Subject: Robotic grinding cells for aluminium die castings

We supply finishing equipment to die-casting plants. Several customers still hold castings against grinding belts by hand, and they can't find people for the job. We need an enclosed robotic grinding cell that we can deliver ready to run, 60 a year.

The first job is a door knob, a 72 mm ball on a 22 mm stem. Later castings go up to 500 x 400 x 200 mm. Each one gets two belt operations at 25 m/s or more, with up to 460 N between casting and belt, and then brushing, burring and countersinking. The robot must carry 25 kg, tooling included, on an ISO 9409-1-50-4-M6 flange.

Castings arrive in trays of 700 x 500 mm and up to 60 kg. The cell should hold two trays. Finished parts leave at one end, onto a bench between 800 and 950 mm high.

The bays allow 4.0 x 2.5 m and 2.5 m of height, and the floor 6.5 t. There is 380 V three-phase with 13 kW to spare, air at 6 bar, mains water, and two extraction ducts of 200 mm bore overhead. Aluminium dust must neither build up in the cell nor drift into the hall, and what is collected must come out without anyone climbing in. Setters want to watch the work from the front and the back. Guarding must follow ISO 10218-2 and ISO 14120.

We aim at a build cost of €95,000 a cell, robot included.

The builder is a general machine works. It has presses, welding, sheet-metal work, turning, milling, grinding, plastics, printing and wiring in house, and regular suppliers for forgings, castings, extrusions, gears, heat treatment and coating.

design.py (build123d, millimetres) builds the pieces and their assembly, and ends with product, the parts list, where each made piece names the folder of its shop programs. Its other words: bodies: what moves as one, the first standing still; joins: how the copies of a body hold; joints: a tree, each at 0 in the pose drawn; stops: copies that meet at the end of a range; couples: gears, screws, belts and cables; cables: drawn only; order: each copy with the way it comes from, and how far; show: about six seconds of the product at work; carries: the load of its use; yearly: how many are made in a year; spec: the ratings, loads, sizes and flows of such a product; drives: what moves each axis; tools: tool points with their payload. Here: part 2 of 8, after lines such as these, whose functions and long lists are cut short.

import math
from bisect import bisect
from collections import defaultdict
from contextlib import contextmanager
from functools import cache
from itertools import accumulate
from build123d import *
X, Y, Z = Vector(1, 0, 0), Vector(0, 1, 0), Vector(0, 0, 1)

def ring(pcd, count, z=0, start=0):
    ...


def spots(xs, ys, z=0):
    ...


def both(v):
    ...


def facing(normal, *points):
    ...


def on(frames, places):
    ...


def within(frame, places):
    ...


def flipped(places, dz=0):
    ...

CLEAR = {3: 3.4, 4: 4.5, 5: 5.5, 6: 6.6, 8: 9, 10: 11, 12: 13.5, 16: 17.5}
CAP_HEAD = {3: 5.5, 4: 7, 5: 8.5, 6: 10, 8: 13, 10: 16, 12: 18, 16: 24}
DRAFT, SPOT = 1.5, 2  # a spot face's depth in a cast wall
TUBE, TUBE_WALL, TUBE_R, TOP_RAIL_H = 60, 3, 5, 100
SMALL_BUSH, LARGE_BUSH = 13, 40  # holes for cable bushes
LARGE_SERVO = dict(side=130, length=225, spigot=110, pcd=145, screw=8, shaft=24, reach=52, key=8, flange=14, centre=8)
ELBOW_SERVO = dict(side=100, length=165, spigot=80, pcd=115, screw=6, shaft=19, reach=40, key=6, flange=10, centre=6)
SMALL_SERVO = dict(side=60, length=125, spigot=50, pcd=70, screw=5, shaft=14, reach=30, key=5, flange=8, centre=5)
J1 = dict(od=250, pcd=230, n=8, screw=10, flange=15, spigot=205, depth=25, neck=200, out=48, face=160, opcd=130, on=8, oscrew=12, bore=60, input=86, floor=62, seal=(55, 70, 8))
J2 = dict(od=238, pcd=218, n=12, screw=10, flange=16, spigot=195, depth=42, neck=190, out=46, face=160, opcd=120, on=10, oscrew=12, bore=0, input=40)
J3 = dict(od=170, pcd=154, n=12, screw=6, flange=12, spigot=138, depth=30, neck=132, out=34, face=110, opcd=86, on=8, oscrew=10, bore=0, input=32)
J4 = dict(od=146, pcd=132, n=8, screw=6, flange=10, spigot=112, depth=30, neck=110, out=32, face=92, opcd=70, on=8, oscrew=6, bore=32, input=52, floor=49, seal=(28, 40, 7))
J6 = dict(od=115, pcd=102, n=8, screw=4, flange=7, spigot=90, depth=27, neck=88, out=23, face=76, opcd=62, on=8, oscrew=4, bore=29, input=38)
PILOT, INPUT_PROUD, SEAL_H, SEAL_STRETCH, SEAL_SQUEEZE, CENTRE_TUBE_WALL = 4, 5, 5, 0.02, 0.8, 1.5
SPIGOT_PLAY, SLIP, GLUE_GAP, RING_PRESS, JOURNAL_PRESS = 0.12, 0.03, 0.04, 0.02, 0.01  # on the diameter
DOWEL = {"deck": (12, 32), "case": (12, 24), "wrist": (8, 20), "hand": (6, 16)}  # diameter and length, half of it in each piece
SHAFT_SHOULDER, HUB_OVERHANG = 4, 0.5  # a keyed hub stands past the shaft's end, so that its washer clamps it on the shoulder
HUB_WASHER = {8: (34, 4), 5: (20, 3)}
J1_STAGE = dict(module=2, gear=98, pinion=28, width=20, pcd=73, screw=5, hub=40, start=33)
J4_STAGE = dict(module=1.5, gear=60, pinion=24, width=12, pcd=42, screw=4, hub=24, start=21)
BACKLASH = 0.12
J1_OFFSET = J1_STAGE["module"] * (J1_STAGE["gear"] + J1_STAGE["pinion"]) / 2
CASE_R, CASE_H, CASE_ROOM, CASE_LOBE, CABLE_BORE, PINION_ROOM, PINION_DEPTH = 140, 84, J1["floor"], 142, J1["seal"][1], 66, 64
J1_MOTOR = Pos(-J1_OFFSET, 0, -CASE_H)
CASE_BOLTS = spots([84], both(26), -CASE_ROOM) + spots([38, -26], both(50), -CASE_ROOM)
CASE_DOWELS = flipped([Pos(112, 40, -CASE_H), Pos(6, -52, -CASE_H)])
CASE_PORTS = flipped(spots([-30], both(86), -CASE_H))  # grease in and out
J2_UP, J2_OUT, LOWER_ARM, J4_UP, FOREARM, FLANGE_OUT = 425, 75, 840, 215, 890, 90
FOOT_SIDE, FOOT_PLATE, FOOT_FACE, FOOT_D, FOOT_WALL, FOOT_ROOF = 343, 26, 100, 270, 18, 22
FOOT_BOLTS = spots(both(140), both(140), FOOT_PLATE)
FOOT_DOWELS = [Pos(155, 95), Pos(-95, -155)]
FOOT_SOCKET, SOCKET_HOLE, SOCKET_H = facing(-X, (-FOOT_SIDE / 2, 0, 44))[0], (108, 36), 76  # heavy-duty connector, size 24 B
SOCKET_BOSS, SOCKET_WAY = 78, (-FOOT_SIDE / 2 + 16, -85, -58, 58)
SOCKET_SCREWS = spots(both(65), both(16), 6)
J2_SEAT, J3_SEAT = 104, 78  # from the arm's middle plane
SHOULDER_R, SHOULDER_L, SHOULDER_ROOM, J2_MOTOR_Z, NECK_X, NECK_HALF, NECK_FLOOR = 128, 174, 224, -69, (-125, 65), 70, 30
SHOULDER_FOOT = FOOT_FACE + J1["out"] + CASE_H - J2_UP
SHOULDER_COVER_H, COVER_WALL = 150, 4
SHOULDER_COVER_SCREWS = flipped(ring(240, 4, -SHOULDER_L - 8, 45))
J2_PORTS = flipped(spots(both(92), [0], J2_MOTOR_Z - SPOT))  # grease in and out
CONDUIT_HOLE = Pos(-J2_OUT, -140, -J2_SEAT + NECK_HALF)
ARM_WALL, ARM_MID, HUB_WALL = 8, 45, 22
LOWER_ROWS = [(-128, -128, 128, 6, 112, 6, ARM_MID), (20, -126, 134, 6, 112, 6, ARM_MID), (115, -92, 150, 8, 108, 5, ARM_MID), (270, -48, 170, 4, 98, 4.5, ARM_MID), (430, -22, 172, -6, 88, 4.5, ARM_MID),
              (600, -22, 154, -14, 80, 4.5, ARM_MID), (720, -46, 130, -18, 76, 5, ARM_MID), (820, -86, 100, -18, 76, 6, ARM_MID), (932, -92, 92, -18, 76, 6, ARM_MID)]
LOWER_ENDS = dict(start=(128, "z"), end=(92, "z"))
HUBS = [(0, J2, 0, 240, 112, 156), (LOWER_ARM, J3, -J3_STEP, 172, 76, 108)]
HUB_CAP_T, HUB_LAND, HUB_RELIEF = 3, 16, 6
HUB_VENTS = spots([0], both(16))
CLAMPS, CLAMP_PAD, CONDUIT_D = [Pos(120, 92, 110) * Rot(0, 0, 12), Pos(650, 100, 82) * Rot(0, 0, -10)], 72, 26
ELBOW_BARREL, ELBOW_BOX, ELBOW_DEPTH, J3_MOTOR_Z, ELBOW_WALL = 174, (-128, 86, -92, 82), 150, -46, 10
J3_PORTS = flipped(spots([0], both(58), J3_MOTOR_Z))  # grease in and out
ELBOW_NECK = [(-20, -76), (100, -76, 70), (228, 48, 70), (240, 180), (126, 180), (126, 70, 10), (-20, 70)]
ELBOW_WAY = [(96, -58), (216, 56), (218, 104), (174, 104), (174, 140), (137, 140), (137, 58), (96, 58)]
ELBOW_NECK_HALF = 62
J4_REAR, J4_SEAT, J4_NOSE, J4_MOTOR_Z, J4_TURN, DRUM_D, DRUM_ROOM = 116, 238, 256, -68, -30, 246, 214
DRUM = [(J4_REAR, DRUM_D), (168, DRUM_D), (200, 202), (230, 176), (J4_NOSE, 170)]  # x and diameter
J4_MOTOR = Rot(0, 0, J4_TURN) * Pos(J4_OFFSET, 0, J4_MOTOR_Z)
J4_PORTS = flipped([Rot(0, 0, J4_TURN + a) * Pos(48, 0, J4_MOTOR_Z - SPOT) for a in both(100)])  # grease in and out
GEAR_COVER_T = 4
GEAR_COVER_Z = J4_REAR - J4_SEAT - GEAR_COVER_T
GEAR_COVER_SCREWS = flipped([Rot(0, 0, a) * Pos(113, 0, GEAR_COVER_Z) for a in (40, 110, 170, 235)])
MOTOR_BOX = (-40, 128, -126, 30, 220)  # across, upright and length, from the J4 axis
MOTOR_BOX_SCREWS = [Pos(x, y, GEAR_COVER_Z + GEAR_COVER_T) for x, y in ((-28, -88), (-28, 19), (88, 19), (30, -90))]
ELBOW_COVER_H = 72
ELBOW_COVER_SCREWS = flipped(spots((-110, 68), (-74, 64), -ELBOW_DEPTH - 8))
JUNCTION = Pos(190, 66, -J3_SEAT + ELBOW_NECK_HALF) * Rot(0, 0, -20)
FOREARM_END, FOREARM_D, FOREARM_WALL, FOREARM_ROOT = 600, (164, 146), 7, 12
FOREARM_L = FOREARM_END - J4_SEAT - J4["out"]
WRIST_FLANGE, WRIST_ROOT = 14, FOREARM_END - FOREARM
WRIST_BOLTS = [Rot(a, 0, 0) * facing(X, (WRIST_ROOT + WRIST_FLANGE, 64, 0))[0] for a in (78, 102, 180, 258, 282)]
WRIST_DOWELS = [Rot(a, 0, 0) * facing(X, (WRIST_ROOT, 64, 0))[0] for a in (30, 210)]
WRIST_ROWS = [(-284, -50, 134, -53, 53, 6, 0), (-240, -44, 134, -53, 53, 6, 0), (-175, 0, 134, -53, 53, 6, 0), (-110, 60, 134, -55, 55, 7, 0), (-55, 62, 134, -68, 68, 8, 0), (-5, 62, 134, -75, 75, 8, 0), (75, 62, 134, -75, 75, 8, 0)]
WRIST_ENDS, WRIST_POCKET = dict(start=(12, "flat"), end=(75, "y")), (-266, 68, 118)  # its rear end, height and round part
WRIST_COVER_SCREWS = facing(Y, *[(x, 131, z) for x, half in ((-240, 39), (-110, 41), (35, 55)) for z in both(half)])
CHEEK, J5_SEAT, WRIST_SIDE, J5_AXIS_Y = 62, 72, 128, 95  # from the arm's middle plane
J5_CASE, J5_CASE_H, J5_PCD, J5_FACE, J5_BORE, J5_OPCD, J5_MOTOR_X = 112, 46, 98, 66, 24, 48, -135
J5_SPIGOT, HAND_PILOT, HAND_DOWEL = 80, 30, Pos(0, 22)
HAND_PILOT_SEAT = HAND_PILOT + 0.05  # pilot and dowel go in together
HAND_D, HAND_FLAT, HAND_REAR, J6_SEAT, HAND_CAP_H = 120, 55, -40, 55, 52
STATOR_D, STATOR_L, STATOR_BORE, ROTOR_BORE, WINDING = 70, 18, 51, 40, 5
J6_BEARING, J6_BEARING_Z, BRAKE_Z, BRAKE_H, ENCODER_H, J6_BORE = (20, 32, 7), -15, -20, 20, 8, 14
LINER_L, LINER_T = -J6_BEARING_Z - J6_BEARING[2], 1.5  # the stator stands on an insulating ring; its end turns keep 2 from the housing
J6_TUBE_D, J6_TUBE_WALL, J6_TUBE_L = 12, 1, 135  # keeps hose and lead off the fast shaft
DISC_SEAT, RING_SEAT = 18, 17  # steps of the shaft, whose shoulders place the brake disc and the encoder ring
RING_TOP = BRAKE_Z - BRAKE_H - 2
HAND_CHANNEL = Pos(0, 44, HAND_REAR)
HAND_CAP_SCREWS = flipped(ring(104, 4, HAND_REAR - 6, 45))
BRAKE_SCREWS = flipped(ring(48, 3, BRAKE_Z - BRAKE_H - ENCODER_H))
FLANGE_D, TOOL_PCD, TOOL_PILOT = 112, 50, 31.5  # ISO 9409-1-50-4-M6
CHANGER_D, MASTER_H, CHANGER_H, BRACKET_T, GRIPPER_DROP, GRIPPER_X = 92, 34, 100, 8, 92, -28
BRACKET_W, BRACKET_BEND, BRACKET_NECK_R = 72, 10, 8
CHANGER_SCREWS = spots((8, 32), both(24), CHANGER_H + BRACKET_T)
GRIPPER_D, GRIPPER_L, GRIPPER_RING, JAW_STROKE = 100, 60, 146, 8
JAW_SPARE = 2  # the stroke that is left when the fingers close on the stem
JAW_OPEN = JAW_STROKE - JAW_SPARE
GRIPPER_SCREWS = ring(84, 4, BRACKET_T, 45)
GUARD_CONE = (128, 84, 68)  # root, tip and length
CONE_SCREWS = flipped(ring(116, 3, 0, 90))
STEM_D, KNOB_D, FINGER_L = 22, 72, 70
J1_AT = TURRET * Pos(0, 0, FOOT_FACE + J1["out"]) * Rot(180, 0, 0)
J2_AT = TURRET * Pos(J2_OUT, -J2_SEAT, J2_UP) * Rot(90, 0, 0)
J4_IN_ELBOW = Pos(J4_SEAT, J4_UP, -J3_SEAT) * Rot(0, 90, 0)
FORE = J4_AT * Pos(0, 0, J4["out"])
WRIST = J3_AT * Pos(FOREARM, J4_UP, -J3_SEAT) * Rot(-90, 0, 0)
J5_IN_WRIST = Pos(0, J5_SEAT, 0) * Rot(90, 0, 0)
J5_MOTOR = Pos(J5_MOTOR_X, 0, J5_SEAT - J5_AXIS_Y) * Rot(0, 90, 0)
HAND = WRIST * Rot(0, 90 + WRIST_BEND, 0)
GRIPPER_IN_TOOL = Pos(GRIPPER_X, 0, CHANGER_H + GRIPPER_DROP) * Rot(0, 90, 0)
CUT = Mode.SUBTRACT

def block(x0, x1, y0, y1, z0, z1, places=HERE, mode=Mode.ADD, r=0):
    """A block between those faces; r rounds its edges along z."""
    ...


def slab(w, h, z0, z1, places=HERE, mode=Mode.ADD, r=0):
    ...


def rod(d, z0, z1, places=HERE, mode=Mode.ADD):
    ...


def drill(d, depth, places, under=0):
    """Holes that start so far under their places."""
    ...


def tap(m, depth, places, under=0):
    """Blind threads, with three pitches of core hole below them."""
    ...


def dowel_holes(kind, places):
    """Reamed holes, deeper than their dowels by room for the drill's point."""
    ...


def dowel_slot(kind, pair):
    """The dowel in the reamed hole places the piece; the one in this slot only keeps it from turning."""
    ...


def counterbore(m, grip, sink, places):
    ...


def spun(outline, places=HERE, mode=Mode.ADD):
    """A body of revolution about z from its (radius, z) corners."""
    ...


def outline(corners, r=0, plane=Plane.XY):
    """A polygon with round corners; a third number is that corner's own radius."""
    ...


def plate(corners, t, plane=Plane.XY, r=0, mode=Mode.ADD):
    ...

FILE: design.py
def folded(corners, t, plane, start, end, r=0):
    """Sheet that is bent along corners and runs from start to end along the plane's normal; its thickness lies to the left."""
    points, inner, outer = [Vector(*c[:2]) for c in corners], [], []
    ways = [(b - a).normalized() for a, b in zip(points, points[1:])]
    for p, c, a, b in zip(points, corners, [ways[0], *ways], [*ways, ways[-1]]):
        q, turn = p + Z.cross(a + b) * (t / (1 + a.dot(b))), a.cross(b).Z
        bend = c[2] if len(c) > 2 else r or t
        radii = (0, 0) if abs(turn) < 1e-9 else (bend + t, bend) if turn > 0 else (bend, bend + t)
        outer.append((p.X, p.Y, radii[0]))
        inner.append((q.X, q.Y, radii[1]))
    extrude(outline(outer + inner[::-1], plane=plane.offset(start)), end - start, dir=plane.z_dir)


def pan(w, h, depth, t, at=Plane.XY):
    """A sheet whose outer face lies on the plane, with four flanges folded toward its normal."""
    # The slits at its corners are welded shut and ground
    for across, along, way in ((w, h, at.x_dir), (h, w, at.y_dir)):
        side = Plane(at.origin, x_dir=way, z_dir=way.cross(at.z_dir))
        folded([(-across / 2, depth), (-across / 2, 0), (across / 2, 0), (across / 2, depth)], t, side, 2 * t - along / 2, along / 2 - 2 * t)


def tube(w, h, plane, start, end, wall=TUBE_WALL, r=TUBE_R):
    with BuildSketch(plane.offset(start)) as walls:
        RectangleRounded(w, h, r)
        RectangleRounded(w - 2 * wall, h - 2 * wall, r - wall, mode=CUT)
    extrude(walls.sketch, end - start)


def steel_angle(w, h, wall, width):
    """A slice of angle along x, with its heel on that axis and its legs toward +y and +z."""
    plate([(0, 0), (w, 0), (w, wall), (wall, wall), (wall, h), (0, h)], width, Plane.YZ.offset(-width / 2))


def drafted(shape, z0, z1, mid, r0=0, r1=0):
    """A flat shape drawn out from the parting at mid to z0 and z1 with draft, its edges rounded there by r0 and r1."""
    face, halves = shape.face(), []
    for z, r in ((z0, r0), (z1, r1)):
        if z != mid:
            half = Solid.extrude_taper(face if face.normal_at().Z > 0 else -face, Z * abs(z - mid), DRAFT)
            half = half.fillet(r, half.faces().sort_by(Axis.Z)[-1].edges()) if r else half
            halves.append(Pos(0, 0, mid) * (half if z > mid else half.mirror(Plane.XY)))
    return halves[0].fuse(*halves[1:]) if halves[1:] else halves[0]


def drafted_between(x0, x1, mid):
    """The room between two faces across x that lean in from the parting."""
    return drafted(rectangle(x0, x1, -500, 500, 1), mid - 200, mid + 200, mid)


def disc(d, x=0, y=0):
    with BuildSketch() as shape:
        with Locations((x, y)):
            Circle(d / 2)
    return shape.sketch


def rectangle(x0, x1, y0, y1, r):
    return outline([(x0, y0), (x1, y0), (x1, y1), (x0, y1)], r)


def involute(module, teeth):
    """A spur gear's outline, 20 degrees, with a tooth on +x."""
    pitch, alpha = module * teeth / 2, math.radians(20)
    base, tip, root = pitch * math.cos(alpha), pitch + module, pitch - 1.25 * module
    roll = lambda r: math.tan(a := math.acos(min(base / r, 1))) - a
    half = lambda r: (math.pi * module / 2 - BACKLASH) / (2 * pitch) + roll(pitch) - roll(r)
    point = lambda r, a: (r * math.cos(a), r * math.sin(a))
    low, step = max(base, root + 0.3 * module), 2 * math.pi / teeth
    flank, foot = (low, (low + tip) / 2, tip), half(low) + 0.2 * module / root
    corners = []
    for k in range(teeth):
        rise, fall = [point(r, k * step - half(r)) for r in flank], [point(r, k * step + half(r)) for r in flank[::-1]]
        corners += [[point(root, k * step - foot), rise[0]], rise, [rise[-1], fall[0]], fall, [fall[-1], point(root, k * step + foot)], [point(root, k * step + foot), point(root, (k + 1) * step - foot)]]
    return Face(Wire([Edge.make_line(*c) if len(c) == 2 else Edge.make_three_point_arc(*c) for c in corners]))


def loop(wheels, grow):
    """The outline of a belt round wheels (x, y, radius), listed anticlockwise."""
    spans = []
    for (x0, y0, r0), (x1, y1, r1) in zip(wheels, wheels[1:] + wheels[:1]):
        a = math.atan2(y1 - y0, x1 - x0) - math.acos((r0 - r1) / math.hypot(x1 - x0, y1 - y0))
        out = Vector(math.cos(a), math.sin(a))
        spans.append((Vector(x0, y0) + out * (r0 + grow), Vector(x1, y1) + out * (r1 + grow)))
    return Face(Wire([e for (a, b), (c, _) in zip(spans, spans[1:] + spans[:1]) for e in (Edge.make_line(a, b), Edge.make_tangent_arc(b, b - a, c))]))


# ---------------------------------------------------------------- lofted links


def section(x, y0, y1, z0, z1, n, mid, slope, side):
    """The outline across X at x: y0 to y1 wide at height mid, z0 to z1 high. n: 2 an ellipse, 3 full, 6 nearly square; (above, below) if they differ. Both halves lean in from mid by slope, the draft."""
    y, half, edges = (y0 + y1) / 2, (y1 - y0) / 2, []
    for high, power in zip((z1 - mid, z0 - mid), n if isinstance(n, tuple) else (n, n)):
        if abs(high) < 1e-6:
            edges.append(Edge.make_line((x, y1, mid), (x, y0, mid)))
            continue
        lean = min(slope * abs(high), 0.6 * half)
        turns = [k * math.pi / 400 for k in range(401)]
        rise = [abs(math.sin(t)) ** (2 / power) if 0 < k < 400 else 0 for k, t in enumerate(turns)]
        fine = [Vector(x, y + (half - lean * r) * math.copysign(abs(math.cos(t)) ** (2 / power), math.cos(t)), mid + high * r) for t, r in zip(turns, rise)]
        run = [0, *accumulate((b - a).length for a, b in zip(fine, fine[1:]))]
        spots = [(bisect(run, s := run[-1] * k / 12) - 1, s) for k in range(1, 12)]
        points = [fine[0], *(fine[i] + (fine[i + 1] - fine[i]) * ((s - run[i]) / (run[i + 1] - run[i])) for i, s in spots), fine[-1]]
        ways = [Vector(0, -lean, way * high).normalized() * (run[-1] / 12) for way in (1, -1)]
        edges.append(Edge.make_spline(points, ways, parameters=list(range(13)), scale=False))
    return Wire([edges[side < 0], Edge.make_line((x, y0, mid), (x, y1, mid))] if side else edges)


def rounded(s, depth, how):
    """Rows that close the end s over depth: a "dome", a barrel about "y" or "z" (which narrows at its tip, for draft), or "flat" with an edge of that radius."""
    x, y0, y1, z0, z1, n, mid = s
    y, out = (y0 + y1) / 2, []
    for f in (0.12, 0.2, 0.3, 0.4, 0.5, 0.6, 0.7, 0.8, 0.87, 0.93, 0.97, 0.99, 1):
        fy, fz = {"dome": (f, f), "y": (1, f), "z": (f, 1 - (1 - f) ** 4 * 1.3), "flat": (1, 1)}[how]
        edge = abs(depth) * (1 - f) * (how == "flat")
        out.append((x + depth * (1 - math.sqrt(1 - f * f)), y + (y0 - y) * fy + edge, y + (y1 - y) * fy - edge, mid + (z0 - mid) * fz + edge, mid + (z1 - mid) * fz - edge, n, mid))
    return out


def even(rows):
    """Rows at even steps, on curves that pass through the given ones and never overshoot them: a loft through uneven sections bulges."""
    flat = [(*r[:5], *(r[5] if isinstance(r[5], tuple) else (r[5], r[5])), r[6]) for r in rows]
    steps = [math.hypot(b[0] - a[0], max(abs(v - u) for u, v in zip(a[1:5], b[1:5]))) for a, b in zip(flat, flat[1:])]
    rates = [[(v - u) / h for u, v in zip(a, b)] for a, b, h in zip(flat, flat[1:], steps)]
    slopes = [rates[0], *([2 * p * q / (p + q) if p * q > 0 else 0 for p, q in zip(a, b)] for a, b in zip(rates, rates[1:])), rates[-1]]
    out, count = [], min(max(round(sum(steps) / 15), 20), 40)
    for i in range(count):
        s, k = i * sum(steps) / (count - 1), 0
        while k < len(steps) - 1 and s > steps[k]:
            s, k = s - steps[k], k + 1
        t, h = s / steps[k], steps[k]
        r = [(1 + 2 * t) * (1 - t) ** 2 * a + t * (1 - t) ** 2 * h * p + t * t * (3 - 2 * t) * b + t * t * (t - 1) * h * q for a, b, p, q in zip(flat[k], flat[k + 1], slopes[k], slopes[k + 1])]
        out.append((*r[:5], (r[5], r[6]), r[7]))
    return out


def laid(rows, wall, start, end, past):
    rows = [(*r[:5], r[5] if len(r) > 5 else 2.5, r[6] if len(r) > 6 else (r[3] + r[4]) / 2) for r in rows]
    if wall:
        slope = lambda k, i: (rows[min(k + 1, len(rows) - 1)][i] - rows[max(k - 1, 0)][i]) / (rows[min(k + 1, len(rows) - 1)][0] - rows[max(k - 1, 0)][0])
        rows = [(r[0], *(r[i] + wall * math.hypot(1, slope(k, i)) * (1 if i % 2 else -1) for i in range(1, 5)), *r[5:]) for k, r in enumerate(rows)]
    for way, how in ((1, start), (-1, end)):
        first, rest = (rows[0], rows[1:]) if way > 0 else (rows[-1], rows[-2::-1])
        first = (first[0] + way * (wall if how else -past * bool(wall)), *first[1:])
        rows = ((rounded(first, way * max(how[0] - wall, 1), how[1]) if how else [first]) + rest)[::way]
    return even(rows)


def body(rows, wall=0.0, start=None, end=None, side=0, past=1.0, draft=1.5, at=Plane.XY):
    """A smooth solid along X through rows (x, y0, y1, z0, z1, n, mid); n and mid may be left off; mid = z0 (a flat bottom) is for solid bodies with square or dome ends only.
    start, end: (depth, "dome", "y", "z" or "flat") closes that end inside the first or last x, round or with an edge radius, and the next row lies further in than depth; None cuts it square and leaves it open.
    With wall: the room inside, which runs past an open end. side: 1 or -1 gives only what lies above or below mid; a room then reaches 1 past it, so that a half shell is the one less the other. at: where X, Y and Z lie."""
    rows = [(*r[:6], r[6] - side * bool(wall)) for r in laid(rows, wall, start, end, past)]
    near = [(rows[max(k - 1, 0)], rows[min(k + 1, len(rows) - 1)]) for k in range(len(rows))]
    steep = [min(math.hypot(1, max(abs(b[1] - a[1]), abs(b[2] - a[2])) / (b[0] - a[0])), 4) for a, b in near]
    return Solid.make_loft([at * section(*r, math.tan(math.radians(draft)) * s, side) for r, s in zip(rows, steep)])


# ================================================================ the arm: castings and covers
# Each casting is an outer body less a cored room; stock is what stands on the faces that are machined.


def motor_screws(servo):
    return flipped(ring(servo["pcd"], 4, -servo["flange"], 45))


def case_screws(unit):
    return ring(unit["pcd"], unit["n"], unit["flange"], 180 / unit["n"])


def output_screws(unit, grip):
    return ring(unit["opcd"], unit["on"], unit["out"] + grip, 180 / unit["on"])


def spot_face(servo):
    return servo["pcd"] + 2 * servo["screw"] + 8


def motor_seat(servo, at, wall, thread):
    """The spot face, the spigot's bore and four threads in a wall that a servo stands on."""
    drill(spot_face(servo), 2 * SPOT, [at])
    rod(servo["spigot"], 0, wall, [at], CUT)
    tap(servo["screw"], thread, on(at, motor_screws(servo)), servo["flange"])


def reducer_seat(unit, depth, thread, at=Location()):
    rod(unit["spigot"], -depth, 0, [at], CUT)
    tap(unit["screw"], thread, on(at, case_screws(unit)), unit["flange"])


def output_seat(unit, grip, at=Location()):
    """The pilot and screw holes of a link that sits on a reducer's output; at is the reducer's place."""
    rod(unit["face"], unit["out"] - PILOT, unit["out"], [at], CUT)
    drill(CLEAR[unit["oscrew"]], grip, on(at, output_screws(unit, grip)))


J1_IN_FOOT = Pos(0, 0, FOOT_FACE + J1["out"]) * Rot(180, 0, 0)


def foot_body(stock=0):
    half = FOOT_SIDE / 2
    with BuildPart() as outer:
        add(drafted(rectangle(-half, half, -half, half, 25), -stock, FOOT_PLATE, 0, r1=4))
        add(drafted(disc(FOOT_D + 4), 0, FOOT_FACE + PILOT + stock, 0))
        add(drafted(rectangle(-half - 5, -100, *both(SOCKET_BOSS), 6), -stock, 84, 0, r1=4))
        if not stock:
            block(-half - 9, -half, *both(SOCKET_BOSS + 4), 0, 90, mode=CUT)
    return outer.part


def foot_room():
    with BuildPart() as room:
        rod(FOOT_D - 2 * FOOT_WALL, 0, FOOT_FACE - FOOT_ROOF)
        block(*SOCKET_WAY, 0, 70, r=8)
    return room.part


def make_foot():
    with BuildPart() as foot:
        add(foot_body())
        add(foot_room(), mode=CUT)
        output_seat(J1, FOOT_ROOF, J1_IN_FOOT)
        rod(CABLE_BORE, 0, FOOT_FACE, mode=CUT)
        drill(CLEAR[16], FOOT_PLATE, FOOT_BOLTS)
        rod(DOWEL["deck"][0], 0, FOOT_PLATE, FOOT_DOWELS[1:], CUT)
        dowel_slot("deck", flipped(FOOT_DOWELS))
        slab(*SOCKET_HOLE, -20, 0, [FOOT_SOCKET], CUT, r=5)
        tap(4, 8, on(FOOT_SOCKET, SOCKET_SCREWS), 6)
    return foot.part


def gear_case_body(stock=0):
    lobe, side = -J1_OFFSET - CASE_LOBE / 2, CASE_LOBE / 2 + 2
    with BuildPart() as outer:
        add(drafted(disc(2 * CASE_R), -CASE_H - stock, stock, 0))
        add(drafted(rectangle(lobe - 2, -60, -side, side, 20), -CASE_H - stock, stock, 0))
    return outer.part


def make_gear_case():
    with BuildPart() as case:
        add(gear_case_body())
        reducer_seat(J1, CASE_ROOM, 18)
        rod(CABLE_BORE, -CASE_H, 0, mode=CUT)
        rod(PINION_ROOM, 0, PINION_DEPTH, [J1_MOTOR], CUT)
        motor_seat(LARGE_SERVO, J1_MOTOR, 5, 14)
        drill(CLEAR[12], CASE_H - CASE_ROOM, CASE_BOLTS)
        drill(8, CASE_H - CASE_ROOM, CASE_PORTS)
        dowel_holes("case", CASE_DOWELS)
    return case.part


J1_IN_SHOULDER = J2_AT.inverse() * J1_AT
SHOULDER_DOWELS = on(J1_IN_SHOULDER, flipped(CASE_DOWELS))


def shoulder_body(stock=0):
    with BuildPart() as outer:
        add(drafted(disc(2 * SHOULDER_R + 4), -SHOULDER_L - stock, stock, -J2_SEAT))
        add(drafted(outline([(NECK_X[0], SHOULDER_FOOT - 4), (NECK_X[1], SHOULDER_FOOT - 4), (NECK_X[1] + 20, -40), (NECK_X[0] + 4, -40)], 6), -SHOULDER_L - stock, -J2_SEAT + NECK_HALF, -J2_SEAT, r1=4))
        if not stock:
            slab(400, 20, -SHOULDER_L, 0, [Pos(0, SHOULDER_FOOT - 10)], CUT)
    return outer.part


def shoulder_room():
    with BuildPart() as room:
        rod(SHOULDER_ROOM, -SHOULDER_L, J2_MOTOR_Z - SPOT)
        block(NECK_X[0] + 16, NECK_X[1] - 14, SHOULDER_FOOT + NECK_FLOOR, -60, -SHOULDER_L + 16, -J2_SEAT + NECK_HALF - 16, r=10)
    return room.part


def make_shoulder():
    with BuildPart() as shoulder:
        add(shoulder_body())
        add(shoulder_room(), mode=CUT)
        reducer_seat(J2, J2["depth"] + 2, 18)
        motor_seat(LARGE_SERVO, Pos(0, 0, J2_MOTOR_Z), -J2_MOTOR_Z, -J2_MOTOR_Z - J2["depth"] - 2)
        rod(CABLE_BORE, -CASE_H - NECK_FLOOR - 12, -CASE_H, [J1_IN_SHOULDER], CUT)
        tap(12, 21, on(J1_IN_SHOULDER, CASE_BOLTS), CASE_H - CASE_ROOM)
        dowel_holes("case", SHOULDER_DOWELS[1:])
        dowel_slot("case", SHOULDER_DOWELS)
        drill(LARGE_BUSH, 20, [CONDUIT_HOLE])
        drill(8, SPOT - J2_MOTOR_Z - J2["depth"] - 2, J2_PORTS)
        tap(5, 10, SHOULDER_COVER_SCREWS, 8)
    return shoulder.part


def make_shoulder_cover():
    with BuildPart() as cover:
        rod(2 * SHOULDER_R, -SHOULDER_L - SHOULDER_COVER_H, -SHOULDER_L)
        fillet(cover.edges().sort_by(Axis.Z)[0], 55)
        with BuildPart(mode=CUT) as room:
            rod(2 * (SHOULDER_R - COVER_WALL), -SHOULDER_L - SHOULDER_COVER_H + COVER_WALL, -SHOULDER_L)
            fillet(room.edges().sort_by(Axis.Z)[0], 55 - COVER_WALL)
            rod(20, -8, 200, SHOULDER_COVER_SCREWS, CUT)
        drill(CLEAR[5], 8, SHOULDER_COVER_SCREWS)
        rod(11, 0, 200, SHOULDER_COVER_SCREWS, CUT)
        slab(12, 102, -20, 0, facing(-X, (-SHOULDER_R - 2, -30, -SHOULDER_L)), CUT, r=5)  # open to the rim, so that the cover goes over the J1 motor's lead
    return cover.part


def hub_screws(hub):
    x, _, _, _, top, opening = hub
    return on(Pos(x, 0, 0), ring(opening + HUB_LAND, 4, top + 2 + HUB_CAP_T, 45))


@cache
def lower_arm_body(stock=0):
    with BuildPart() as outer:
        add(body(LOWER_ROWS, **LOWER_ENDS))
        for x, _, face, boss, top, opening in HUBS:
            add(drafted(disc(boss, x), face - PILOT - stock, ARM_MID - 20, ARM_MID - 20))
            add(drafted(disc(opening + 2 * HUB_LAND + 4, x), ARM_MID + 10, top + 2 + stock, ARM_MID + 10))
        for x, unit, face, *_ in HUBS:
            radius = unit["opcd"] / 2 - unit["oscrew"] - 2
            spun([(0, face + HUB_RELIEF), (radius - 1, face + HUB_RELIEF), (radius, face - 10), (0, face - 10)], [Pos(x, 0, 0)], CUT)
        for clamp in CLAMPS:
            add(drafted(Rot(0, 0, clamp.orientation.Z) * rectangle(-20, 20, -CLAMP_PAD / 2, CLAMP_PAD / 2, 10), -24, stock, -24).moved(Pos(clamp.position)))
    return outer.part


@cache
def lower_arm_room():
    with BuildPart() as room:
        add(body(LOWER_ROWS, ARM_WALL, **LOWER_ENDS))
        for x, _, face, boss, top, opening in HUBS:
            rod(opening + 30, face - 10, face + HUB_WALL, [Pos(x, 0, 0)], CUT)
            rod(opening, face + HUB_WALL, top + 2, [Pos(x, 0, 0)])
    return room.part


def make_lower_arm():
    with BuildPart() as arm:
        add(lower_arm_body())
        add(lower_arm_room(), mode=CUT)
        for hub in HUBS:
            output_seat(hub[1], HUB_WALL, Pos(hub[0], 0, hub[2] - hub[1]["out"]))
            drill(CLEAR[6], HUB_WALL, on(Pos(hub[0], 0, hub[2] + HUB_WALL), HUB_VENTS))
            drill(4, 20, hub_screws(hub), HUB_CAP_T)
        drill(5, 34, on(CLAMPS, spots([0], both(25))))
    return arm.part


def hub_cap(hub):
    with BuildPart() as cap:
        rod(hub[5] + 2 * HUB_LAND, hub[4] + 2, hub[4] + 2 + HUB_CAP_T)
        drill(CLEAR[4], HUB_CAP_T, on(Pos(-hub[0], 0, 0), hub_screws(hub)))
    return cap.part


def make_shoulder_hub_cap():
    return hub_cap(HUBS[0])


def make_elbow_hub_cap():
    return hub_cap(HUBS[1])


def elbow_body(stock=0):
    drum = [(d / 2, x - J4_SEAT) for x, d in DRUM]
    rear, nose = drum[0][1], drum[-1][1] + 2 * stock
    with BuildPart() as outer:
        spun([(0, rear), (drum[0][0], rear), *drum[1:-1], *[drum[-1]] * bool(stock), (drum[-1][0], nose), (0, nose)], [J4_IN_ELBOW])
        fillet([e for e in outer.edges().filter_by(GeomType.CIRCLE) if J4_REAR + 1 < e.arc_center.X < J4_NOSE - 1], 25)
        if stock:
            add(drafted_between(0, J4_NOSE + stock + 2, -J3_SEAT), mode=Mode.INTERSECT)
        add(drafted(disc(ELBOW_BARREL + 1), -J3_SEAT, stock, -J3_SEAT))
        add(drafted(disc(ELBOW_BARREL + 1), -ELBOW_DEPTH - stock, -J3_SEAT, -J3_SEAT))
        add(drafted(rectangle(*ELBOW_BOX, 30), -ELBOW_DEPTH - stock, -30, -J3_SEAT, r1=14))
        add(drafted(outline(ELBOW_NECK, 16), -J3_SEAT - ELBOW_NECK_HALF, -J3_SEAT + ELBOW_NECK_HALF, -J3_SEAT, 6, 6))
    return outer.part


def elbow_room():
    x0, x1, y0, y1 = ELBOW_BOX
    with BuildPart() as room:
        block(x0 + ELBOW_WALL, x1 - ELBOW_WALL, y0 + ELBOW_WALL, y1 - ELBOW_WALL, -ELBOW_DEPTH, J3_MOTOR_Z - SPOT, r=48)
        extrude(outline(ELBOW_WAY, 8, Plane.XY.offset(-J3_SEAT)), ELBOW_NECK_HALF - 12, both=True)
        block(50, 120, -35, 35, -J3_SEAT - 44, -J3_SEAT + 26)
        rod(DRUM_ROOM, J4_REAR - J4_SEAT, J4_MOTOR_Z - SPOT, [J4_IN_ELBOW])
    return room.part


J4_CHAMBER, J4_CABLE_BORE = J4["floor"], J4["seal"][1]
ELBOW_WINDOW = facing(-X, (ELBOW_BOX[0], -18, -J3_SEAT - 4))[0]

def make_elbow():
    with BuildPart() as elbow:
        add(elbow_body())
        add(elbow_room(), mode=CUT)
        reducer_seat(J3, J3["depth"] + 2, 15)
        drill(6, -J3_MOTOR_Z - J3["depth"] - 2, J3_PORTS)
        motor_seat(ELBOW_SERVO, Pos(0, 0, J3_MOTOR_Z), -J3_MOTOR_Z, -J3_MOTOR_Z - J3["depth"] - 2)
        rod(J4["od"] + 4, 0, J4_NOSE - J4_SEAT, [J4_IN_ELBOW], CUT)
        reducer_seat(J4, J4_CHAMBER, 12, J4_IN_ELBOW)
        rod(J4_CABLE_BORE, J4_MOTOR_Z - SPOT, 0, [J4_IN_ELBOW], CUT)
        drill(6, SPOT - J4_MOTOR_Z - J4_CHAMBER, on(J4_IN_ELBOW, J4_PORTS))
        motor_seat(SMALL_SERVO, J4_IN_ELBOW * J4_MOTOR, -J4_MOTOR_Z - J4["depth"], 11)
        tap(4, 9, on(J4_IN_ELBOW, GEAR_COVER_SCREWS), GEAR_COVER_T)
        tap(5, 10, ELBOW_COVER_SCREWS, 8)
        drill(22, 14, [JUNCTION])
        drill(5, 14, on(JUNCTION, spots(both(18), [0])))
        slab(56, 84, -4, 1, [ELBOW_WINDOW], CUT, r=11)
    return elbow.part


def make_elbow_cover():
    x0, x1, y0, y1 = ELBOW_BOX
    low = -ELBOW_DEPTH - ELBOW_COVER_H
    with BuildPart() as cover:
        block(x0 + 2, x1 - 2, y0 + 2, y1 - 2, low, -ELBOW_DEPTH, r=28)
        fillet(cover.faces().sort_by(Axis.Z)[0].edges(), 16)
        with BuildPart(mode=CUT) as room:
            block(x0 + 6, x1 - 6, y0 + 6, y1 - 6, low + COVER_WALL, -ELBOW_DEPTH, r=24)
            fillet(room.faces().sort_by(Axis.Z)[0].edges(), 12)
            rod(20, -8, ELBOW_COVER_H, ELBOW_COVER_SCREWS, CUT)
        drill(CLEAR[5], 8, ELBOW_COVER_SCREWS)
        rod(11, 0, ELBOW_COVER_H, ELBOW_COVER_SCREWS, CUT)
    return cover.part


MOTOR_WAY = (-20, 90, -70, 8)  # the opening between gear cover and motor box


def make_gear_cover():
    with BuildPart() as cover:
        rod(DRUM_D - 2, GEAR_COVER_Z, GEAR_COVER_Z + GEAR_COVER_T)
        block(*MOTOR_WAY, GEAR_COVER_Z, 0, mode=CUT, r=8)
        slab(72, 72, -100, 0, [J4_MOTOR], CUT, r=10)
        drill(CLEAR[4], GEAR_COVER_T, GEAR_COVER_SCREWS + MOTOR_BOX_SCREWS)
    return cover.part


def make_motor_box():
    x0, x1, y0, y1, length = MOTOR_BOX
    with BuildPart() as box:
        for wall, front, mode in ((0, 0, Mode.ADD), (COVER_WALL, COVER_WALL, CUT)):
            with BuildPart(mode=mode) as solid:
                block(x0 + wall, x1 - wall, y0 + wall, y1 - wall, GEAR_COVER_Z - length + wall, GEAR_COVER_Z - front)
                chamfer(solid.edges().filter_by(Axis.X).group_by(Axis.Z)[0].sort_by(Axis.Y)[-1], 44 - wall / 2)
                fillet([e for e in solid.edges() if e.center().Z < GEAR_COVER_Z - front - 1], 8 - wall)
        rod(12, -GEAR_COVER_T - 14, -GEAR_COVER_T, MOTOR_BOX_SCREWS)
        block(*MOTOR_WAY, GEAR_COVER_Z - COVER_WALL, 0, mode=CUT, r=8)
        slab(72, 72, GEAR_COVER_Z - COVER_WALL - J4_MOTOR_Z, 0, [J4_MOTOR], CUT, r=10)
        drill(3.2, 12, MOTOR_BOX_SCREWS, GEAR_COVER_T)
    return box.part


FOREARM_MOUTH = 104
WRIST_IN_FOREARM = FORE.inverse() * WRIST


def forearm_body(stock=0):
    with BuildPart() as outer:
        taper = stock * (FOREARM_D[0] - FOREARM_D[1]) / (FOREARM_L + PILOT) / 2
        spun([(0, -PILOT - stock), (FOREARM_D[0] / 2 + taper, -PILOT - stock), (FOREARM_D[1] / 2 - taper, FOREARM_L + stock), (0, FOREARM_L + stock)])
    return outer.part


def forearm_room():
    root, end = (d / 2 - FOREARM_WALL for d in FOREARM_D)
    with BuildPart() as room:
        spun([(0, FOREARM_ROOT), (root - 8, FOREARM_ROOT), (root - 1, FOREARM_ROOT + 8), (end + 1, FOREARM_L - 60), (FOREARM_MOUTH / 2, FOREARM_L - 24), (FOREARM_MOUTH / 2, FOREARM_L), (0, FOREARM_L)])
    return room.part


def make_forearm():
    with BuildPart() as forearm:
        add(forearm_body())
        add(forearm_room(), mode=CUT)
        output_seat(J4, FOREARM_ROOT, Pos(0, 0, -J4["out"]))
        rod(J4["bore"], 0, FOREARM_ROOT, mode=CUT)
        tap(8, 18, on(WRIST_IN_FOREARM, WRIST_BOLTS), WRIST_FLANGE)
        dowel_holes("wrist", on(WRIST_IN_FOREARM, WRIST_DOWELS))
    return forearm.part


J5_SCREWS = flipped(ring(J5_PCD, 6, -J5_CASE_H, 30))
J5_OUTPUT_SCREWS = flipped(ring(J5_OPCD, 4, 6 - J5_CASE_H, 45))
ALONG_WRIST = facing(X, (0, 0, 0))


@cache
def wrist_arm_body(stock=0):
    with BuildPart() as outer:
        add(body(WRIST_ROWS, **WRIST_ENDS))
        add(drafted_between(WRIST_ROWS[0][0] + 0.5, 200, 0), mode=Mode.INTERSECT)
        rod(FOREARM_D[1], WRIST_ROOT - 2 * stock, WRIST_ROOT + WRIST_FLANGE, ALONG_WRIST)
        if stock:
            add(drafted_between(WRIST_ROOT - stock - 1, 200, 0), mode=Mode.INTERSECT)
        else:
            block(-300, 100, WRIST_SIDE, 150, -90, 90, mode=CUT)
    return outer.part


def wrist_pocket(start, end, grow=0):
    rear, height, round_part = WRIST_POCKET
    with BuildPart() as pocket:
        block(rear - grow, 0, -height / 2 - grow, height / 2 + grow, -end, -start, facing(-Y, (0, 0, 0)), r=12 + grow)
        rod(round_part + 2 * grow, start, end, facing(Y, (0, 0, 0)))
    return pocket.part


@cache
def wrist_arm_room():
    with BuildPart() as room:
        extrude(outline([(-266, -32), (-244, -32), (-222, -22), (-176, 14), (-112, 72), (-96, 72, 4), (-96, 100, 4), (-266, 100)], 10), 42, both=True)
        rod(56, WRIST_ROOT, -255, ALONG_WRIST)
    return room.part


def make_wrist_arm():
    with BuildPart() as arm:
        add(wrist_arm_body())
        add(wrist_arm_room(), mode=CUT)
        add(wrist_pocket(J5_SEAT, WRIST_SIDE), mode=CUT)
        rod(J5_SPIGOT, -1, 20, [J5_IN_WRIST], CUT)
        drill(5, 12, on(J5_IN_WRIST, J5_SCREWS), J5_CASE_H)
        drill(CLEAR[8], WRIST_FLANGE, WRIST_BOLTS)
        dowel_holes("wrist", flipped(WRIST_DOWELS[1:]))
        dowel_slot("wrist", flipped(WRIST_DOWELS))
        tap(4, 8, WRIST_COVER_SCREWS, HUB_CAP_T)
    return arm.part


def make_wrist_cover():
    with BuildPart() as cover:
        add(wrist_pocket(WRIST_SIDE, WRIST_SIDE + HUB_CAP_T, 12))
        drill(CLEAR[4], HUB_CAP_T, WRIST_COVER_SCREWS)
    return cover.part


HAND_SIDE = facing(Y, (0, HAND_FLAT, 0))[0]


def hand_profile():
    radius, seat, bore = HAND_D / 2, J6_BEARING_Z + J6_BEARING[2], (J6_BEARING[1] - RING_PRESS) / 2
    return [(33, HAND_REAR), (radius - 1, HAND_REAR), (radius, HAND_REAR + 1), (radius, J6_SEAT - 1), (radius - 1, J6_SEAT), (J6["spigot"] / 2 + 0.5, J6_SEAT), (J6["spigot"] / 2, J6_SEAT - 0.5),
            (J6["spigot"] / 2, J6_SEAT - J6["depth"] - 1), (STATOR_D / 2 + 0.53, J6_SEAT - J6["depth"] - 1), (STATOR_D / 2 + 0.03, J6_SEAT - J6["depth"] - 1.5), (STATOR_D / 2 + 0.03, seat),
            (bore + 0.5, seat), (bore, seat - 0.5), (bore, J6_BEARING_Z), (bore - 2, J6_BEARING_Z), (bore - 2, BRAKE_Z), (33, BRAKE_Z)]


def make_hand_housing():
    with BuildPart() as housing:
        spun(hand_profile())
        block(-40, 40, HAND_FLAT, HAND_D, HAND_REAR, J5_FACE / 2 + 3, mode=CUT)
        drill(J5_BORE, HAND_FLAT - 24, [HAND_SIDE])
        drill(HAND_PILOT_SEAT, PILOT, [HAND_SIDE])
        dowel_holes("hand", [HAND_SIDE * HAND_DOWEL])
        rod(13, 0, -HAND_REAR, [HAND_CHANNEL], CUT)
        tap(6, 15, on(HAND_SIDE, ring(J5_OPCD, 4, 0, 45)))
        tap(J6["screw"], 10, on(Pos(0, 0, J6_SEAT), case_screws(J6)), J6["flange"])
        drill(3, 12, BRAKE_SCREWS, BRAKE_H + ENCODER_H)
        tap(4, 10, HAND_CAP_SCREWS, 6)
    return housing.part


def make_hand_cap():
    with BuildPart() as cap:
        rod(HAND_D - 4, HAND_REAR - HAND_CAP_H, HAND_REAR)
        fillet(cap.edges().sort_by(Axis.Z)[0], 24)
        with BuildPart(mode=CUT) as room:
            rod(HAND_D - 10, HAND_REAR - HAND_CAP_H + 3, HAND_REAR)
            fillet(room.edges().sort_by(Axis.Z)[0], 21)
            rod(14, -6, HAND_CAP_H, HAND_CAP_SCREWS, CUT)
        drill(CLEAR[4], 6, HAND_CAP_SCREWS)
        rod(8.5, 0, HAND_CAP_H, HAND_CAP_SCREWS, CUT)
    return cap.part


# ================================================================ the arm: gears, shaft, flange and gripper


def gear_screws(unit, stage):
    return flipped(ring(stage["pcd"], 6, -unit["depth"] - INPUT_PROUD - stage["width"] + 2 + stage["screw"] + 1))


def gear_profile(unit, stage):
    top, tip = -unit["depth"] - INPUT_PROUD + 2, stage["module"] * (stage["gear"] + 2) / 2
    low, recess = top - stage["width"], (stage["pcd"] + CAP_HEAD[stage["screw"]] + 5) / 2
    floor = low + stage["screw"] + 1
    return [(unit["bore"] / 2, top - 2), (unit["bore"] / 2, floor), (recess, floor), (recess + 1, low), (tip, low), (tip, top), (unit["input"] / 2 + 0.52, top), (unit["input"] / 2 + 0.02, top - 0.5), (unit["input"] / 2 + 0.02, top - 2)]


def centre_gear(unit, stage):
    with BuildPart() as gear:
        spun(gear_profile(unit, stage))
        extrude(involute(stage["module"], stage["gear"]), 100, both=True, mode=Mode.INTERSECT)
        rod(CLEAR[stage["screw"]], -stage["width"], 0, gear_screws(unit, stage), CUT)
    return gear.part


def keyway_top(servo):
    return round(servo["shaft"] / 2 + 0.42 * servo["key"], 1)  # DIN 6885


def keyway(servo, z0, z1):
    block(0, keyway_top(servo), -servo["key"] / 2, servo["key"] / 2, z0, z1, mode=CUT)


def hub_end(servo):
    return servo["reach"] + HUB_OVERHANG


def pinion_profile(servo, stage):
    tip, bore, hub, recess = stage["module"] * (stage["pinion"] + 2) / 2, (servo["shaft"] + SLIP) / 2, stage["hub"] / 2, HUB_WASHER[servo["centre"]][0] / 2 + 1
    foot, start, top = SHAFT_SHOULDER, stage["start"], stage["start"] + stage["width"] + 4
    return [(bore, foot + 0.5), (bore + 0.5, foot), (hub, foot), (hub, start), (tip, start), (tip, top), (recess, top), (recess, hub_end(servo)), (bore, hub_end(servo))]


def pinion(servo, stage):
    with BuildPart() as gear:
        spun(pinion_profile(servo, stage))
        extrude(involute(stage["module"], stage["pinion"]), 100, both=True, mode=Mode.INTERSECT)
        keyway(servo, 0, hub_end(servo))
    return gear.part


def hub_washer(m):
    d, t = HUB_WASHER[m]
    return annulus(d, CLEAR[m], 0, t)


def make_hub_washer():
    return hub_washer(LARGE_SERVO["centre"])


def make_small_hub_washer():
    return hub_washer(SMALL_SERVO["centre"])


def make_index_gear():
    return centre_gear(J1, J1_STAGE)


def make_index_pinion():
    return pinion(LARGE_SERVO, J1_STAGE)


def make_j4_gear():
    return centre_gear(J4, J4_STAGE)


def make_j4_pinion():
    return pinion(SMALL_SERVO, J4_STAGE)


def j6_shaft_profile():
    collar, seat, end = J6_SEAT - J6["depth"] - INPUT_PROUD, J6_BEARING_Z + J6_BEARING[2], BRAKE_Z - BRAKE_H - ENCODER_H
    journal = (J6_BEARING[0] + JOURNAL_PRESS) / 2
    code, disc_, tail, rotor, plug = ((d - GLUE_GAP) / 2 for d in (RING_SEAT, DISC_SEAT, J6_BEARING[0], ROTOR_BORE, J6["bore"]))
    return [(J6_BORE / 2, end), (code - 0.5, end), (code, end + 0.5), (code, RING_TOP), (disc_, RING_TOP), (disc_, BRAKE_Z - 1), (tail, BRAKE_Z - 1), (tail, J6_BEARING_Z - 1),
            (journal, J6_BEARING_Z), (journal, seat), (journal + 1.8, seat), (journal + 1.8, -2), (rotor - 0.5, -2), (rotor, -1.5), (rotor, STATOR_L + 2), (rotor + 2, STATOR_L + 2),
            (rotor + 2, collar), (plug, collar), (plug, collar + 21.5), (plug - 0.5, collar + 22), (J6_BORE / 2, collar + 22)]


def make_j6_shaft():
    with BuildPart() as shaft:
        spun(j6_shaft_profile())
    return shaft.part


def make_j6_tube():
    return annulus(J6_TUBE_D, J6_TUBE_D - 2 * J6_TUBE_WALL, -5 - J6_TUBE_L, -5)


FLANGE_T = FLANGE_OUT - J6_SEAT - J6["out"]
FLANGE_SCREWS = on(Pos(0, 0, J6_SEAT - FLANGE_OUT), output_screws(J6, FLANGE_T - 5))


def flange_profile():
    back, pilot, bore = -FLANGE_T - PILOT, J6["face"] / 2 + 0.01, (J6_TUBE_D + GLUE_GAP) / 2
    return [(bore, -FLANGE_T), (pilot, -FLANGE_T), (pilot, back + 0.5), (pilot + 0.5, back), (FLANGE_D / 2, back), (FLANGE_D / 2, -4), (FLANGE_D / 2 - 4, 0), (TOOL_PILOT / 2 + 0.5, 0), (TOOL_PILOT / 2, -0.5), (TOOL_PILOT / 2, -5), (bore, -5)]


def make_tool_flange():
    with BuildPart() as flange:
        spun(flange_profile())
        counterbore(J6["oscrew"], FLANGE_T, 5, FLANGE_SCREWS)
        drill(6, FLANGE_T, ring(TOOL_PCD, 4, 0, 45) + ring(TOOL_PCD, 1))  # four M6 and the pin's hole
    return flange.part


def make_gripper_bracket():
    low = CHANGER_H + GRIPPER_DROP
    with BuildPart() as bracket:
        folded([(GRIPPER_X, low), (GRIPPER_X, CHANGER_H), (CHANGER_D / 2, CHANGER_H)], BRACKET_T, Plane.XZ, *both(BRACKET_W / 2), BRACKET_BEND)
        rod(GRIPPER_RING, 0, BRACKET_T, [GRIPPER_IN_TOOL])
        fillet(bracket.edges().filter_by(Axis.X).filter_by_position(Axis.Z, low - GRIPPER_RING / 2, low, (False, False)), BRACKET_NECK_R)
        slab(28, 102, 0, BRACKET_T, [GRIPPER_IN_TOOL], CUT, r=3)
        drill(CLEAR[6], BRACKET_T, CHANGER_SCREWS)
        drill(CLEAR[5], BRACKET_T, on(GRIPPER_IN_TOOL, GRIPPER_SCREWS))
        drill(CLEAR[4], BRACKET_T, on(GRIPPER_IN_TOOL, CONE_SCREWS))
    return bracket.part


def make_jaw_guard():
    root, tip, length = GUARD_CONE
    with BuildPart() as guard:
        spun([(root / 2 - 4, BRACKET_T), (root / 2, BRACKET_T), (root / 2, BRACKET_T + 14), (tip / 2, BRACKET_T + length), (tip / 2 - 4, BRACKET_T + length), (root / 2 - 4, BRACKET_T + 14)])
        rod(11, -BRACKET_T - 13, -BRACKET_T, CONE_SCREWS)
        drill(3.2, 11, CONE_SCREWS, BRACKET_T)
    return guard.part


JAW_TOP, FINGER_W, FINGER_Y, FINGER_FOOT = 12, 22, (8, 20, 40), 10
FINGER_SCREWS = spots(both(5.5), [26], JAW_TOP + FINGER_FOOT)


def make_finger():
    inner, back, heel = FINGER_Y
    with BuildPart() as finger:
        block(-FINGER_W / 2, FINGER_W / 2, inner, heel, JAW_TOP, JAW_TOP + FINGER_L)
        block(-FINGER_W / 2, FINGER_W / 2, back, heel, JAW_TOP + FINGER_FOOT, JAW_TOP + FINGER_L, mode=CUT)
        rod(STEM_D, JAW_TOP + FINGER_L / 2, JAW_TOP + FINGER_L, mode=CUT)
        drill(CLEAR[4], FINGER_FOOT, FINGER_SCREWS)
    return finger.part


BALL_FINGER = Pos(0, KNOB_D / 2 - 1 + FINGER_FOOT, JAW_TOP) * Rot(0, 0, 180)  # its heel, from the gripper's face
BALL_FINGER_W, BALL_SEAT, BALL_Z = 30, 18, 50


def make_ball_finger():  # the knob's ball beds in the rim of its hole
    with BuildPart() as finger:
        steel_angle(BALL_FINGER.position.Y - FINGER_Y[0], FINGER_L, FINGER_FOOT, BALL_FINGER_W)
        drill(BALL_SEAT, FINGER_FOOT, facing(-Y, (0, 0, BALL_Z)))
        drill(CLEAR[4], FINGER_FOOT, within(BALL_FINGER, FINGER_SCREWS))
    return finger.part


def make_door_knob():
    centre = JAW_TOP + FINGER_L + KNOB_D / 2
    with BuildPart() as knob:
        rod(STEM_D, JAW_TOP + FINGER_L / 2, centre)
        with Locations((0, 0, centre)):
            Sphere(KNOB_D / 2)
    return knob.part


# ================================================================ bought drives
# A servo's flange face lies on z = 0 with its shaft along +z; its plug stands toward -x.


def servo_section(servo, z0, z1, corner):
    with BuildSketch(Plane.XY.offset(z0)) as octagon:
        Rectangle(servo["side"], servo["side"])
        Rectangle(2 * corner, 2 * corner, rotation=45, mode=Mode.INTERSECT)
    extrude(octagon.sketch, z1 - z0)


def servo_plug(servo):
    return Vector(-servo["side"] / 2 - servo["side"] / 7, 0, -0.62 * servo["length"])


def servo_stator(servo):
    waist, end = servo["pcd"] / 2 - CAP_HEAD[servo["screw"]] / 2 - 2, -0.7 * servo["length"]
    with BuildPart() as stator:
        servo_section(servo, -servo["flange"], 0, servo["pcd"] / 2 + servo["screw"])
        servo_section(servo, end, -servo["flange"], waist)
        rod(servo["spigot"], 0, 3)
        block(servo_plug(servo).X, 0, -servo["side"] / 7, servo["side"] / 7, end, -0.54 * servo["length"], r=2)
        rod(servo["shaft"] + 0.06, end, 3, mode=CUT)
        rod(servo["shaft"] + 7, 0, 3, mode=CUT)
        rod(0.5 * servo["side"] + 1, end + 10, -servo["flange"] - 6, mode=CUT)
        drill(CLEAR[servo["screw"]], servo["flange"], motor_screws(servo))
    return stator.part


def servo_rotor(servo):
    with BuildPart() as rotor:
        rod(servo["shaft"], -0.88 * servo["length"], servo["reach"])
        chamfer(rotor.edges().sort_by(Axis.Z)[-1], 0.5)
        rod(servo["shaft"] + 6, 0.5, SHAFT_SHOULDER)
        rod(0.5 * servo["side"], -0.7 * servo["length"] + 10.05, -servo["flange"] - 6.05)
        rod(0.6 * servo["side"], -0.76 * servo["length"], -0.73 * servo["length"])  # the brake's disc
        block(0, servo["shaft"] / 2 + 0.38 * servo["key"], -servo["key"] / 2, servo["key"] / 2, 0.3 * servo["reach"], servo["reach"] - 1)
        drill(servo["centre"], 2.5 * servo["centre"], [Pos(0, 0, servo["reach"])])  # DIN 332
    return rotor.part


def servo_brake(servo):
    with BuildPart() as brake:
        servo_section(servo, -0.86 * servo["length"], -0.7 * servo["length"], servo["pcd"] / 2 - CAP_HEAD[servo["screw"]] / 2 - 3)
        rod(servo["shaft"] + 0.06, -servo["length"], 0, mode=CUT)
        rod(0.6 * servo["side"] + 2, -0.76 * servo["length"] - 0.2, -0.73 * servo["length"] + 0.2, mode=CUT)
    return brake.part


def servo_encoder(servo):
    with BuildPart() as encoder:
        rod(0.82 * servo["side"], -servo["length"], -0.86 * servo["length"])
        fillet(encoder.edges().sort_by(Axis.Z)[0], servo["side"] / 16)
        rod(0.6 * servo["side"], -0.95 * servo["length"], -0.86 * servo["length"], mode=CUT)
    return encoder.part


def reducer_case(unit):
    inner, spigot, neck = unit["face"] / 2 + 0.05, (unit["spigot"] - SPIGOT_PLAY) / 2, unit["out"] - PILOT - 1
    with BuildPart() as case:
        spun([(inner, -unit["depth"]), (spigot - 1, -unit["depth"]), (spigot, 1 - unit["depth"]), (spigot, 0), (unit["od"] / 2, 0), (unit["od"] / 2, unit["flange"]),
              (unit["neck"] / 2, unit["flange"]), (unit["neck"] / 2, neck), (inner, neck), (inner, 8.05), (inner + 3, 8.05), (inner + 3, -8.05), (inner, -8.05)])
        drill(CLEAR[unit["screw"]], unit["flange"], case_screws(unit))
    return case.part


def reducer_output(unit):
    outer, inner, top = (unit["face"] - SPIGOT_PLAY) / 2, unit["input"] / 2 + 0.05, unit["out"] - 6
    with BuildPart() as output:
        spun([(inner, -unit["depth"]), (outer, -unit["depth"]), (outer, -8), (outer + 3, -8), (outer + 3, 8), (outer, 8), (outer, unit["out"] - 0.5), (outer - 0.5, unit["out"]),
              (unit["bore"] / 2, unit["out"]), (unit["bore"] / 2, top), (inner, top), (inner, 3.05), (inner + 2, 3.05), (inner + 2, -3.05), (inner, -3.05)])
        if "seal" in unit:  # the centre tube, which keeps the cables off the fast input and the grease off the cables
            d, _, width = unit["seal"]
            end, way = -unit["floor"] - width - 4, d / 2 - CENTRE_TUBE_WALL
            spun([(way, end), (d / 2 - 0.8, end), (d / 2, end + 2), (d / 2, top), (inner, top), (inner, unit["out"]), (way, unit["out"])])
        drill(unit["oscrew"], 2 * unit["oscrew"] + 2, output_screws(unit, 0))
    return output.part


def reducer_input(unit, stage=None, servo=None, motor_z=0):
    with BuildPart() as shaft:
        rod(unit["input"], motor_z + 8 if servo else -unit["depth"] - INPUT_PROUD, unit["out"] - 6.5)
        rod(unit["input"] + 4, -3, 3)
        if servo:
            rod(servo["shaft"] + 0.08, motor_z, motor_z + servo["reach"] + 2, mode=CUT)
            keyway(servo, motor_z, motor_z + servo["reach"] + 2)
        else:
            rod(unit["bore"], -100, 100, mode=CUT)
        if stage:
            drill(stage["screw"], 12, flipped(ring(stage["pcd"], 6, -unit["depth"] - INPUT_PROUD)))
    return shaft.part


def joint_seal(unit):
    top, bore = unit["out"] - PILOT, unit["neck"] / 2 * (1 - SEAL_STRETCH)
    lip = top + SEAL_SQUEEZE
    with BuildPart() as seal:
        spun([(bore, top - SEAL_H), (unit["od"] / 2 - 3, top - SEAL_H), (unit["od"] / 2 - 3, lip), (unit["od"] / 2 - 6, lip), (unit["od"] / 2 - 8, top - 1.5), (bore, top - 1.5)])
    return seal.part


def shaft_seal(unit):
    """In the floor of the grease chamber, with its lip on the centre tube."""
    shaft, bore, width = unit["seal"]
    r, rim, top = shaft / 2, bore / 2 + 0.15, -unit["floor"] - 1
    low = top - width
    with BuildPart() as seal:
        spun([(r + 0.6, low), (rim, low), (rim, top), (rim - 1.5, top), (rim - 1.5, low + 1.5), (r + 2, low + 1.5), (r + 2, top - 1), (r - 0.4, top - 2)])
    return seal.part


J5_OUT = J5_SEAT - HAND_FLAT


def make_j5_reducer_case():
    with BuildPart() as case:
        rod(J5_CASE, -J5_CASE_H, 0)
        slab(40, 40, 8, -J5_MOTOR_X - 45, [J5_MOTOR], r=4)
        slab(60, 60, 0, 10, [J5_MOTOR], r=4)
        rod(J5_SPIGOT - SLIP, 0, 6)
        rod(J5_FACE + 0.1, -J5_CASE_H, 6, mode=CUT)
        rod(84.1, -30.05, -15.95, mode=CUT)
        spun([(0, 0), (25, 0), (25, 4), (12.05, 4), (12.05, 19.95), (15.05, 19.95), (15.05, 28.05), (12.05, 28.05), (12.05, 36.05), (6.05, 36.05), (6.05, 95), (0, 95)], [J5_MOTOR], CUT)
        drill(CLEAR[5], J5_CASE_H, J5_SCREWS)
        drill(5, 10, on(J5_MOTOR, motor_screws(SMALL_SERVO)), SMALL_SERVO["flange"])
    return case.part


def make_j5_reducer_output():
    with BuildPart() as output:
        rod(J5_FACE, -J5_CASE_H, J5_OUT)
        rod(84, -30, -16)  # the crown wheel
        rod(HAND_PILOT - SLIP, J5_OUT, J5_OUT + PILOT - 1)
        rod(J5_BORE, -J5_CASE_H, J5_OUT + PILOT, mode=CUT)
        dowel_holes("hand", within(J5_AT, flipped([HAND * HAND_SIDE * HAND_DOWEL])))
        counterbore(6, J5_CASE_H + J5_OUT, 6, J5_OUTPUT_SCREWS)
    return output.part


def make_j5_reducer_input():
    with BuildPart() as shaft:
        spun([(7.04, 5), (12, 5), (12, 20), (15, 20), (15, 28), (12, 28), (12, 36), (6, 36), (6, -J5_MOTOR_X - 43), (0, -J5_MOTOR_X - 43), (0, 32), (7.04, 32)])
        keyway(SMALL_SERVO, 0, 32)
    return shaft.part


def annulus(outer, inner, z0, z1):
    with BuildPart() as part:
        rod(outer, z0, z1)
        rod(inner, z0, z1, mode=CUT)
    return part.part


def make_j6_stator():
    with BuildPart() as stator:
        rod(STATOR_D, 0, STATOR_L)
        rod(STATOR_D - 4, -WINDING, STATOR_L + WINDING)
        rod(STATOR_BORE, -WINDING, STATOR_L + WINDING, mode=CUT)
    return stator.part


def make_j6_liner():
    return annulus(STATOR_D, STATOR_D - 2 * LINER_T, -LINER_L, 0)


def make_j6_brake():
    with BuildPart() as brake:
        add(annulus(56, 30, BRAKE_Z - BRAKE_H, BRAKE_Z))
        rod(41, BRAKE_Z - 8.2, BRAKE_Z - 3.8, mode=CUT)
        drill(CLEAR[3], BRAKE_H + ENCODER_H, BRAKE_SCREWS)
    return brake.part


def make_j6_brake_disc():
    with BuildPart() as hub:
        rod(29, BRAKE_Z - 14, BRAKE_Z - 1)
        rod(40, BRAKE_Z - 8, BRAKE_Z - 4)
        rod(DISC_SEAT, BRAKE_Z - BRAKE_H, BRAKE_Z, mode=CUT)
    return hub.part


def make_j6_encoder():
    with BuildPart() as reader:
        add(annulus(56, 34, BRAKE_Z - BRAKE_H - ENCODER_H, BRAKE_Z - BRAKE_H))
        drill(CLEAR[3], ENCODER_H, BRAKE_SCREWS)
    return reader.part


def bearing_ring(size, outer):
    bore, outside, width = size
    wall = 0.16 * (outside - bore)
    return annulus(outside, bore + 2 * wall + 0.06, 0, width) if outer else annulus(bore + 2 * wall, bore, 0, width)


MASTER_SCREWS = ring(TOOL_PCD, 4, 10, 45)


def make_changer_master():
    with BuildPart() as master:
        rod(CHANGER_D, 0, MASTER_H)
        chamfer(master.edges().filter_by(GeomType.CIRCLE), 2)
        rod(TOOL_PILOT - 0.04, -4, 0)
        rod(5.96, -8, 0, ring(TOOL_PCD, 1))
        rod(14, -4, MASTER_H, mode=CUT)
        counterbore(6, 10, MASTER_H, MASTER_SCREWS)
    return master.part


def make_changer_plate():
    with BuildPart() as plate:
        rod(CHANGER_D, MASTER_H, CHANGER_H)
        chamfer(plate.edges().filter_by(GeomType.CIRCLE), 2)
        block(CHANGER_D / 2 - 6, CHANGER_D, -40, 40, MASTER_H + 4, CHANGER_H - 4, mode=CUT)
        rod(12, 0, CHANGER_H, MASTER_SCREWS, CUT)
        drill(6, 14, CHANGER_SCREWS, BRACKET_T)
    return plate.part


def make_changer_module():
    with BuildPart() as module_:
        block(CHANGER_D / 2 - 6, 100, -34, 34, MASTER_H + 4, CHANGER_H - 4, r=3)
        block(100, 148, -26, 26, MASTER_H + 6, MASTER_H + 30, r=3)
        block(100, 148, -26, 26, MASTER_H + 36, CHANGER_H - 4, r=3)
        rod(16, 8, MASTER_H + 6, [Pos(135, 0, 0)])
        rod(16, CHANGER_H - 4, CHANGER_H + 24, [Pos(135, 0, 0), Pos(105, 0, 0)])
    return module_.part


def jaw_slots():
    for side in (0, 180):
        block(-FINGER_W / 2 - 0.05, FINGER_W / 2 + 0.05, FINGER_Y[0] - JAW_SPARE, FINGER_Y[2] + JAW_OPEN, -14.05, 0, [Rot(0, 0, side)], CUT)
        block(-15.05, 15.05, FINGER_Y[0] - JAW_SPARE, FINGER_Y[2] + JAW_OPEN - 4, -14.05, -7.95, [Rot(0, 0, side)], CUT)


def make_gripper_body():
    with BuildPart() as gripper:
        rod(GRIPPER_D, -GRIPPER_L, 0)
        chamfer(gripper.edges().sort_by(Axis.Z)[0], 12)
        jaw_slots()
        drill(5, 14, GRIPPER_SCREWS, BRACKET_T)
    return gripper.part
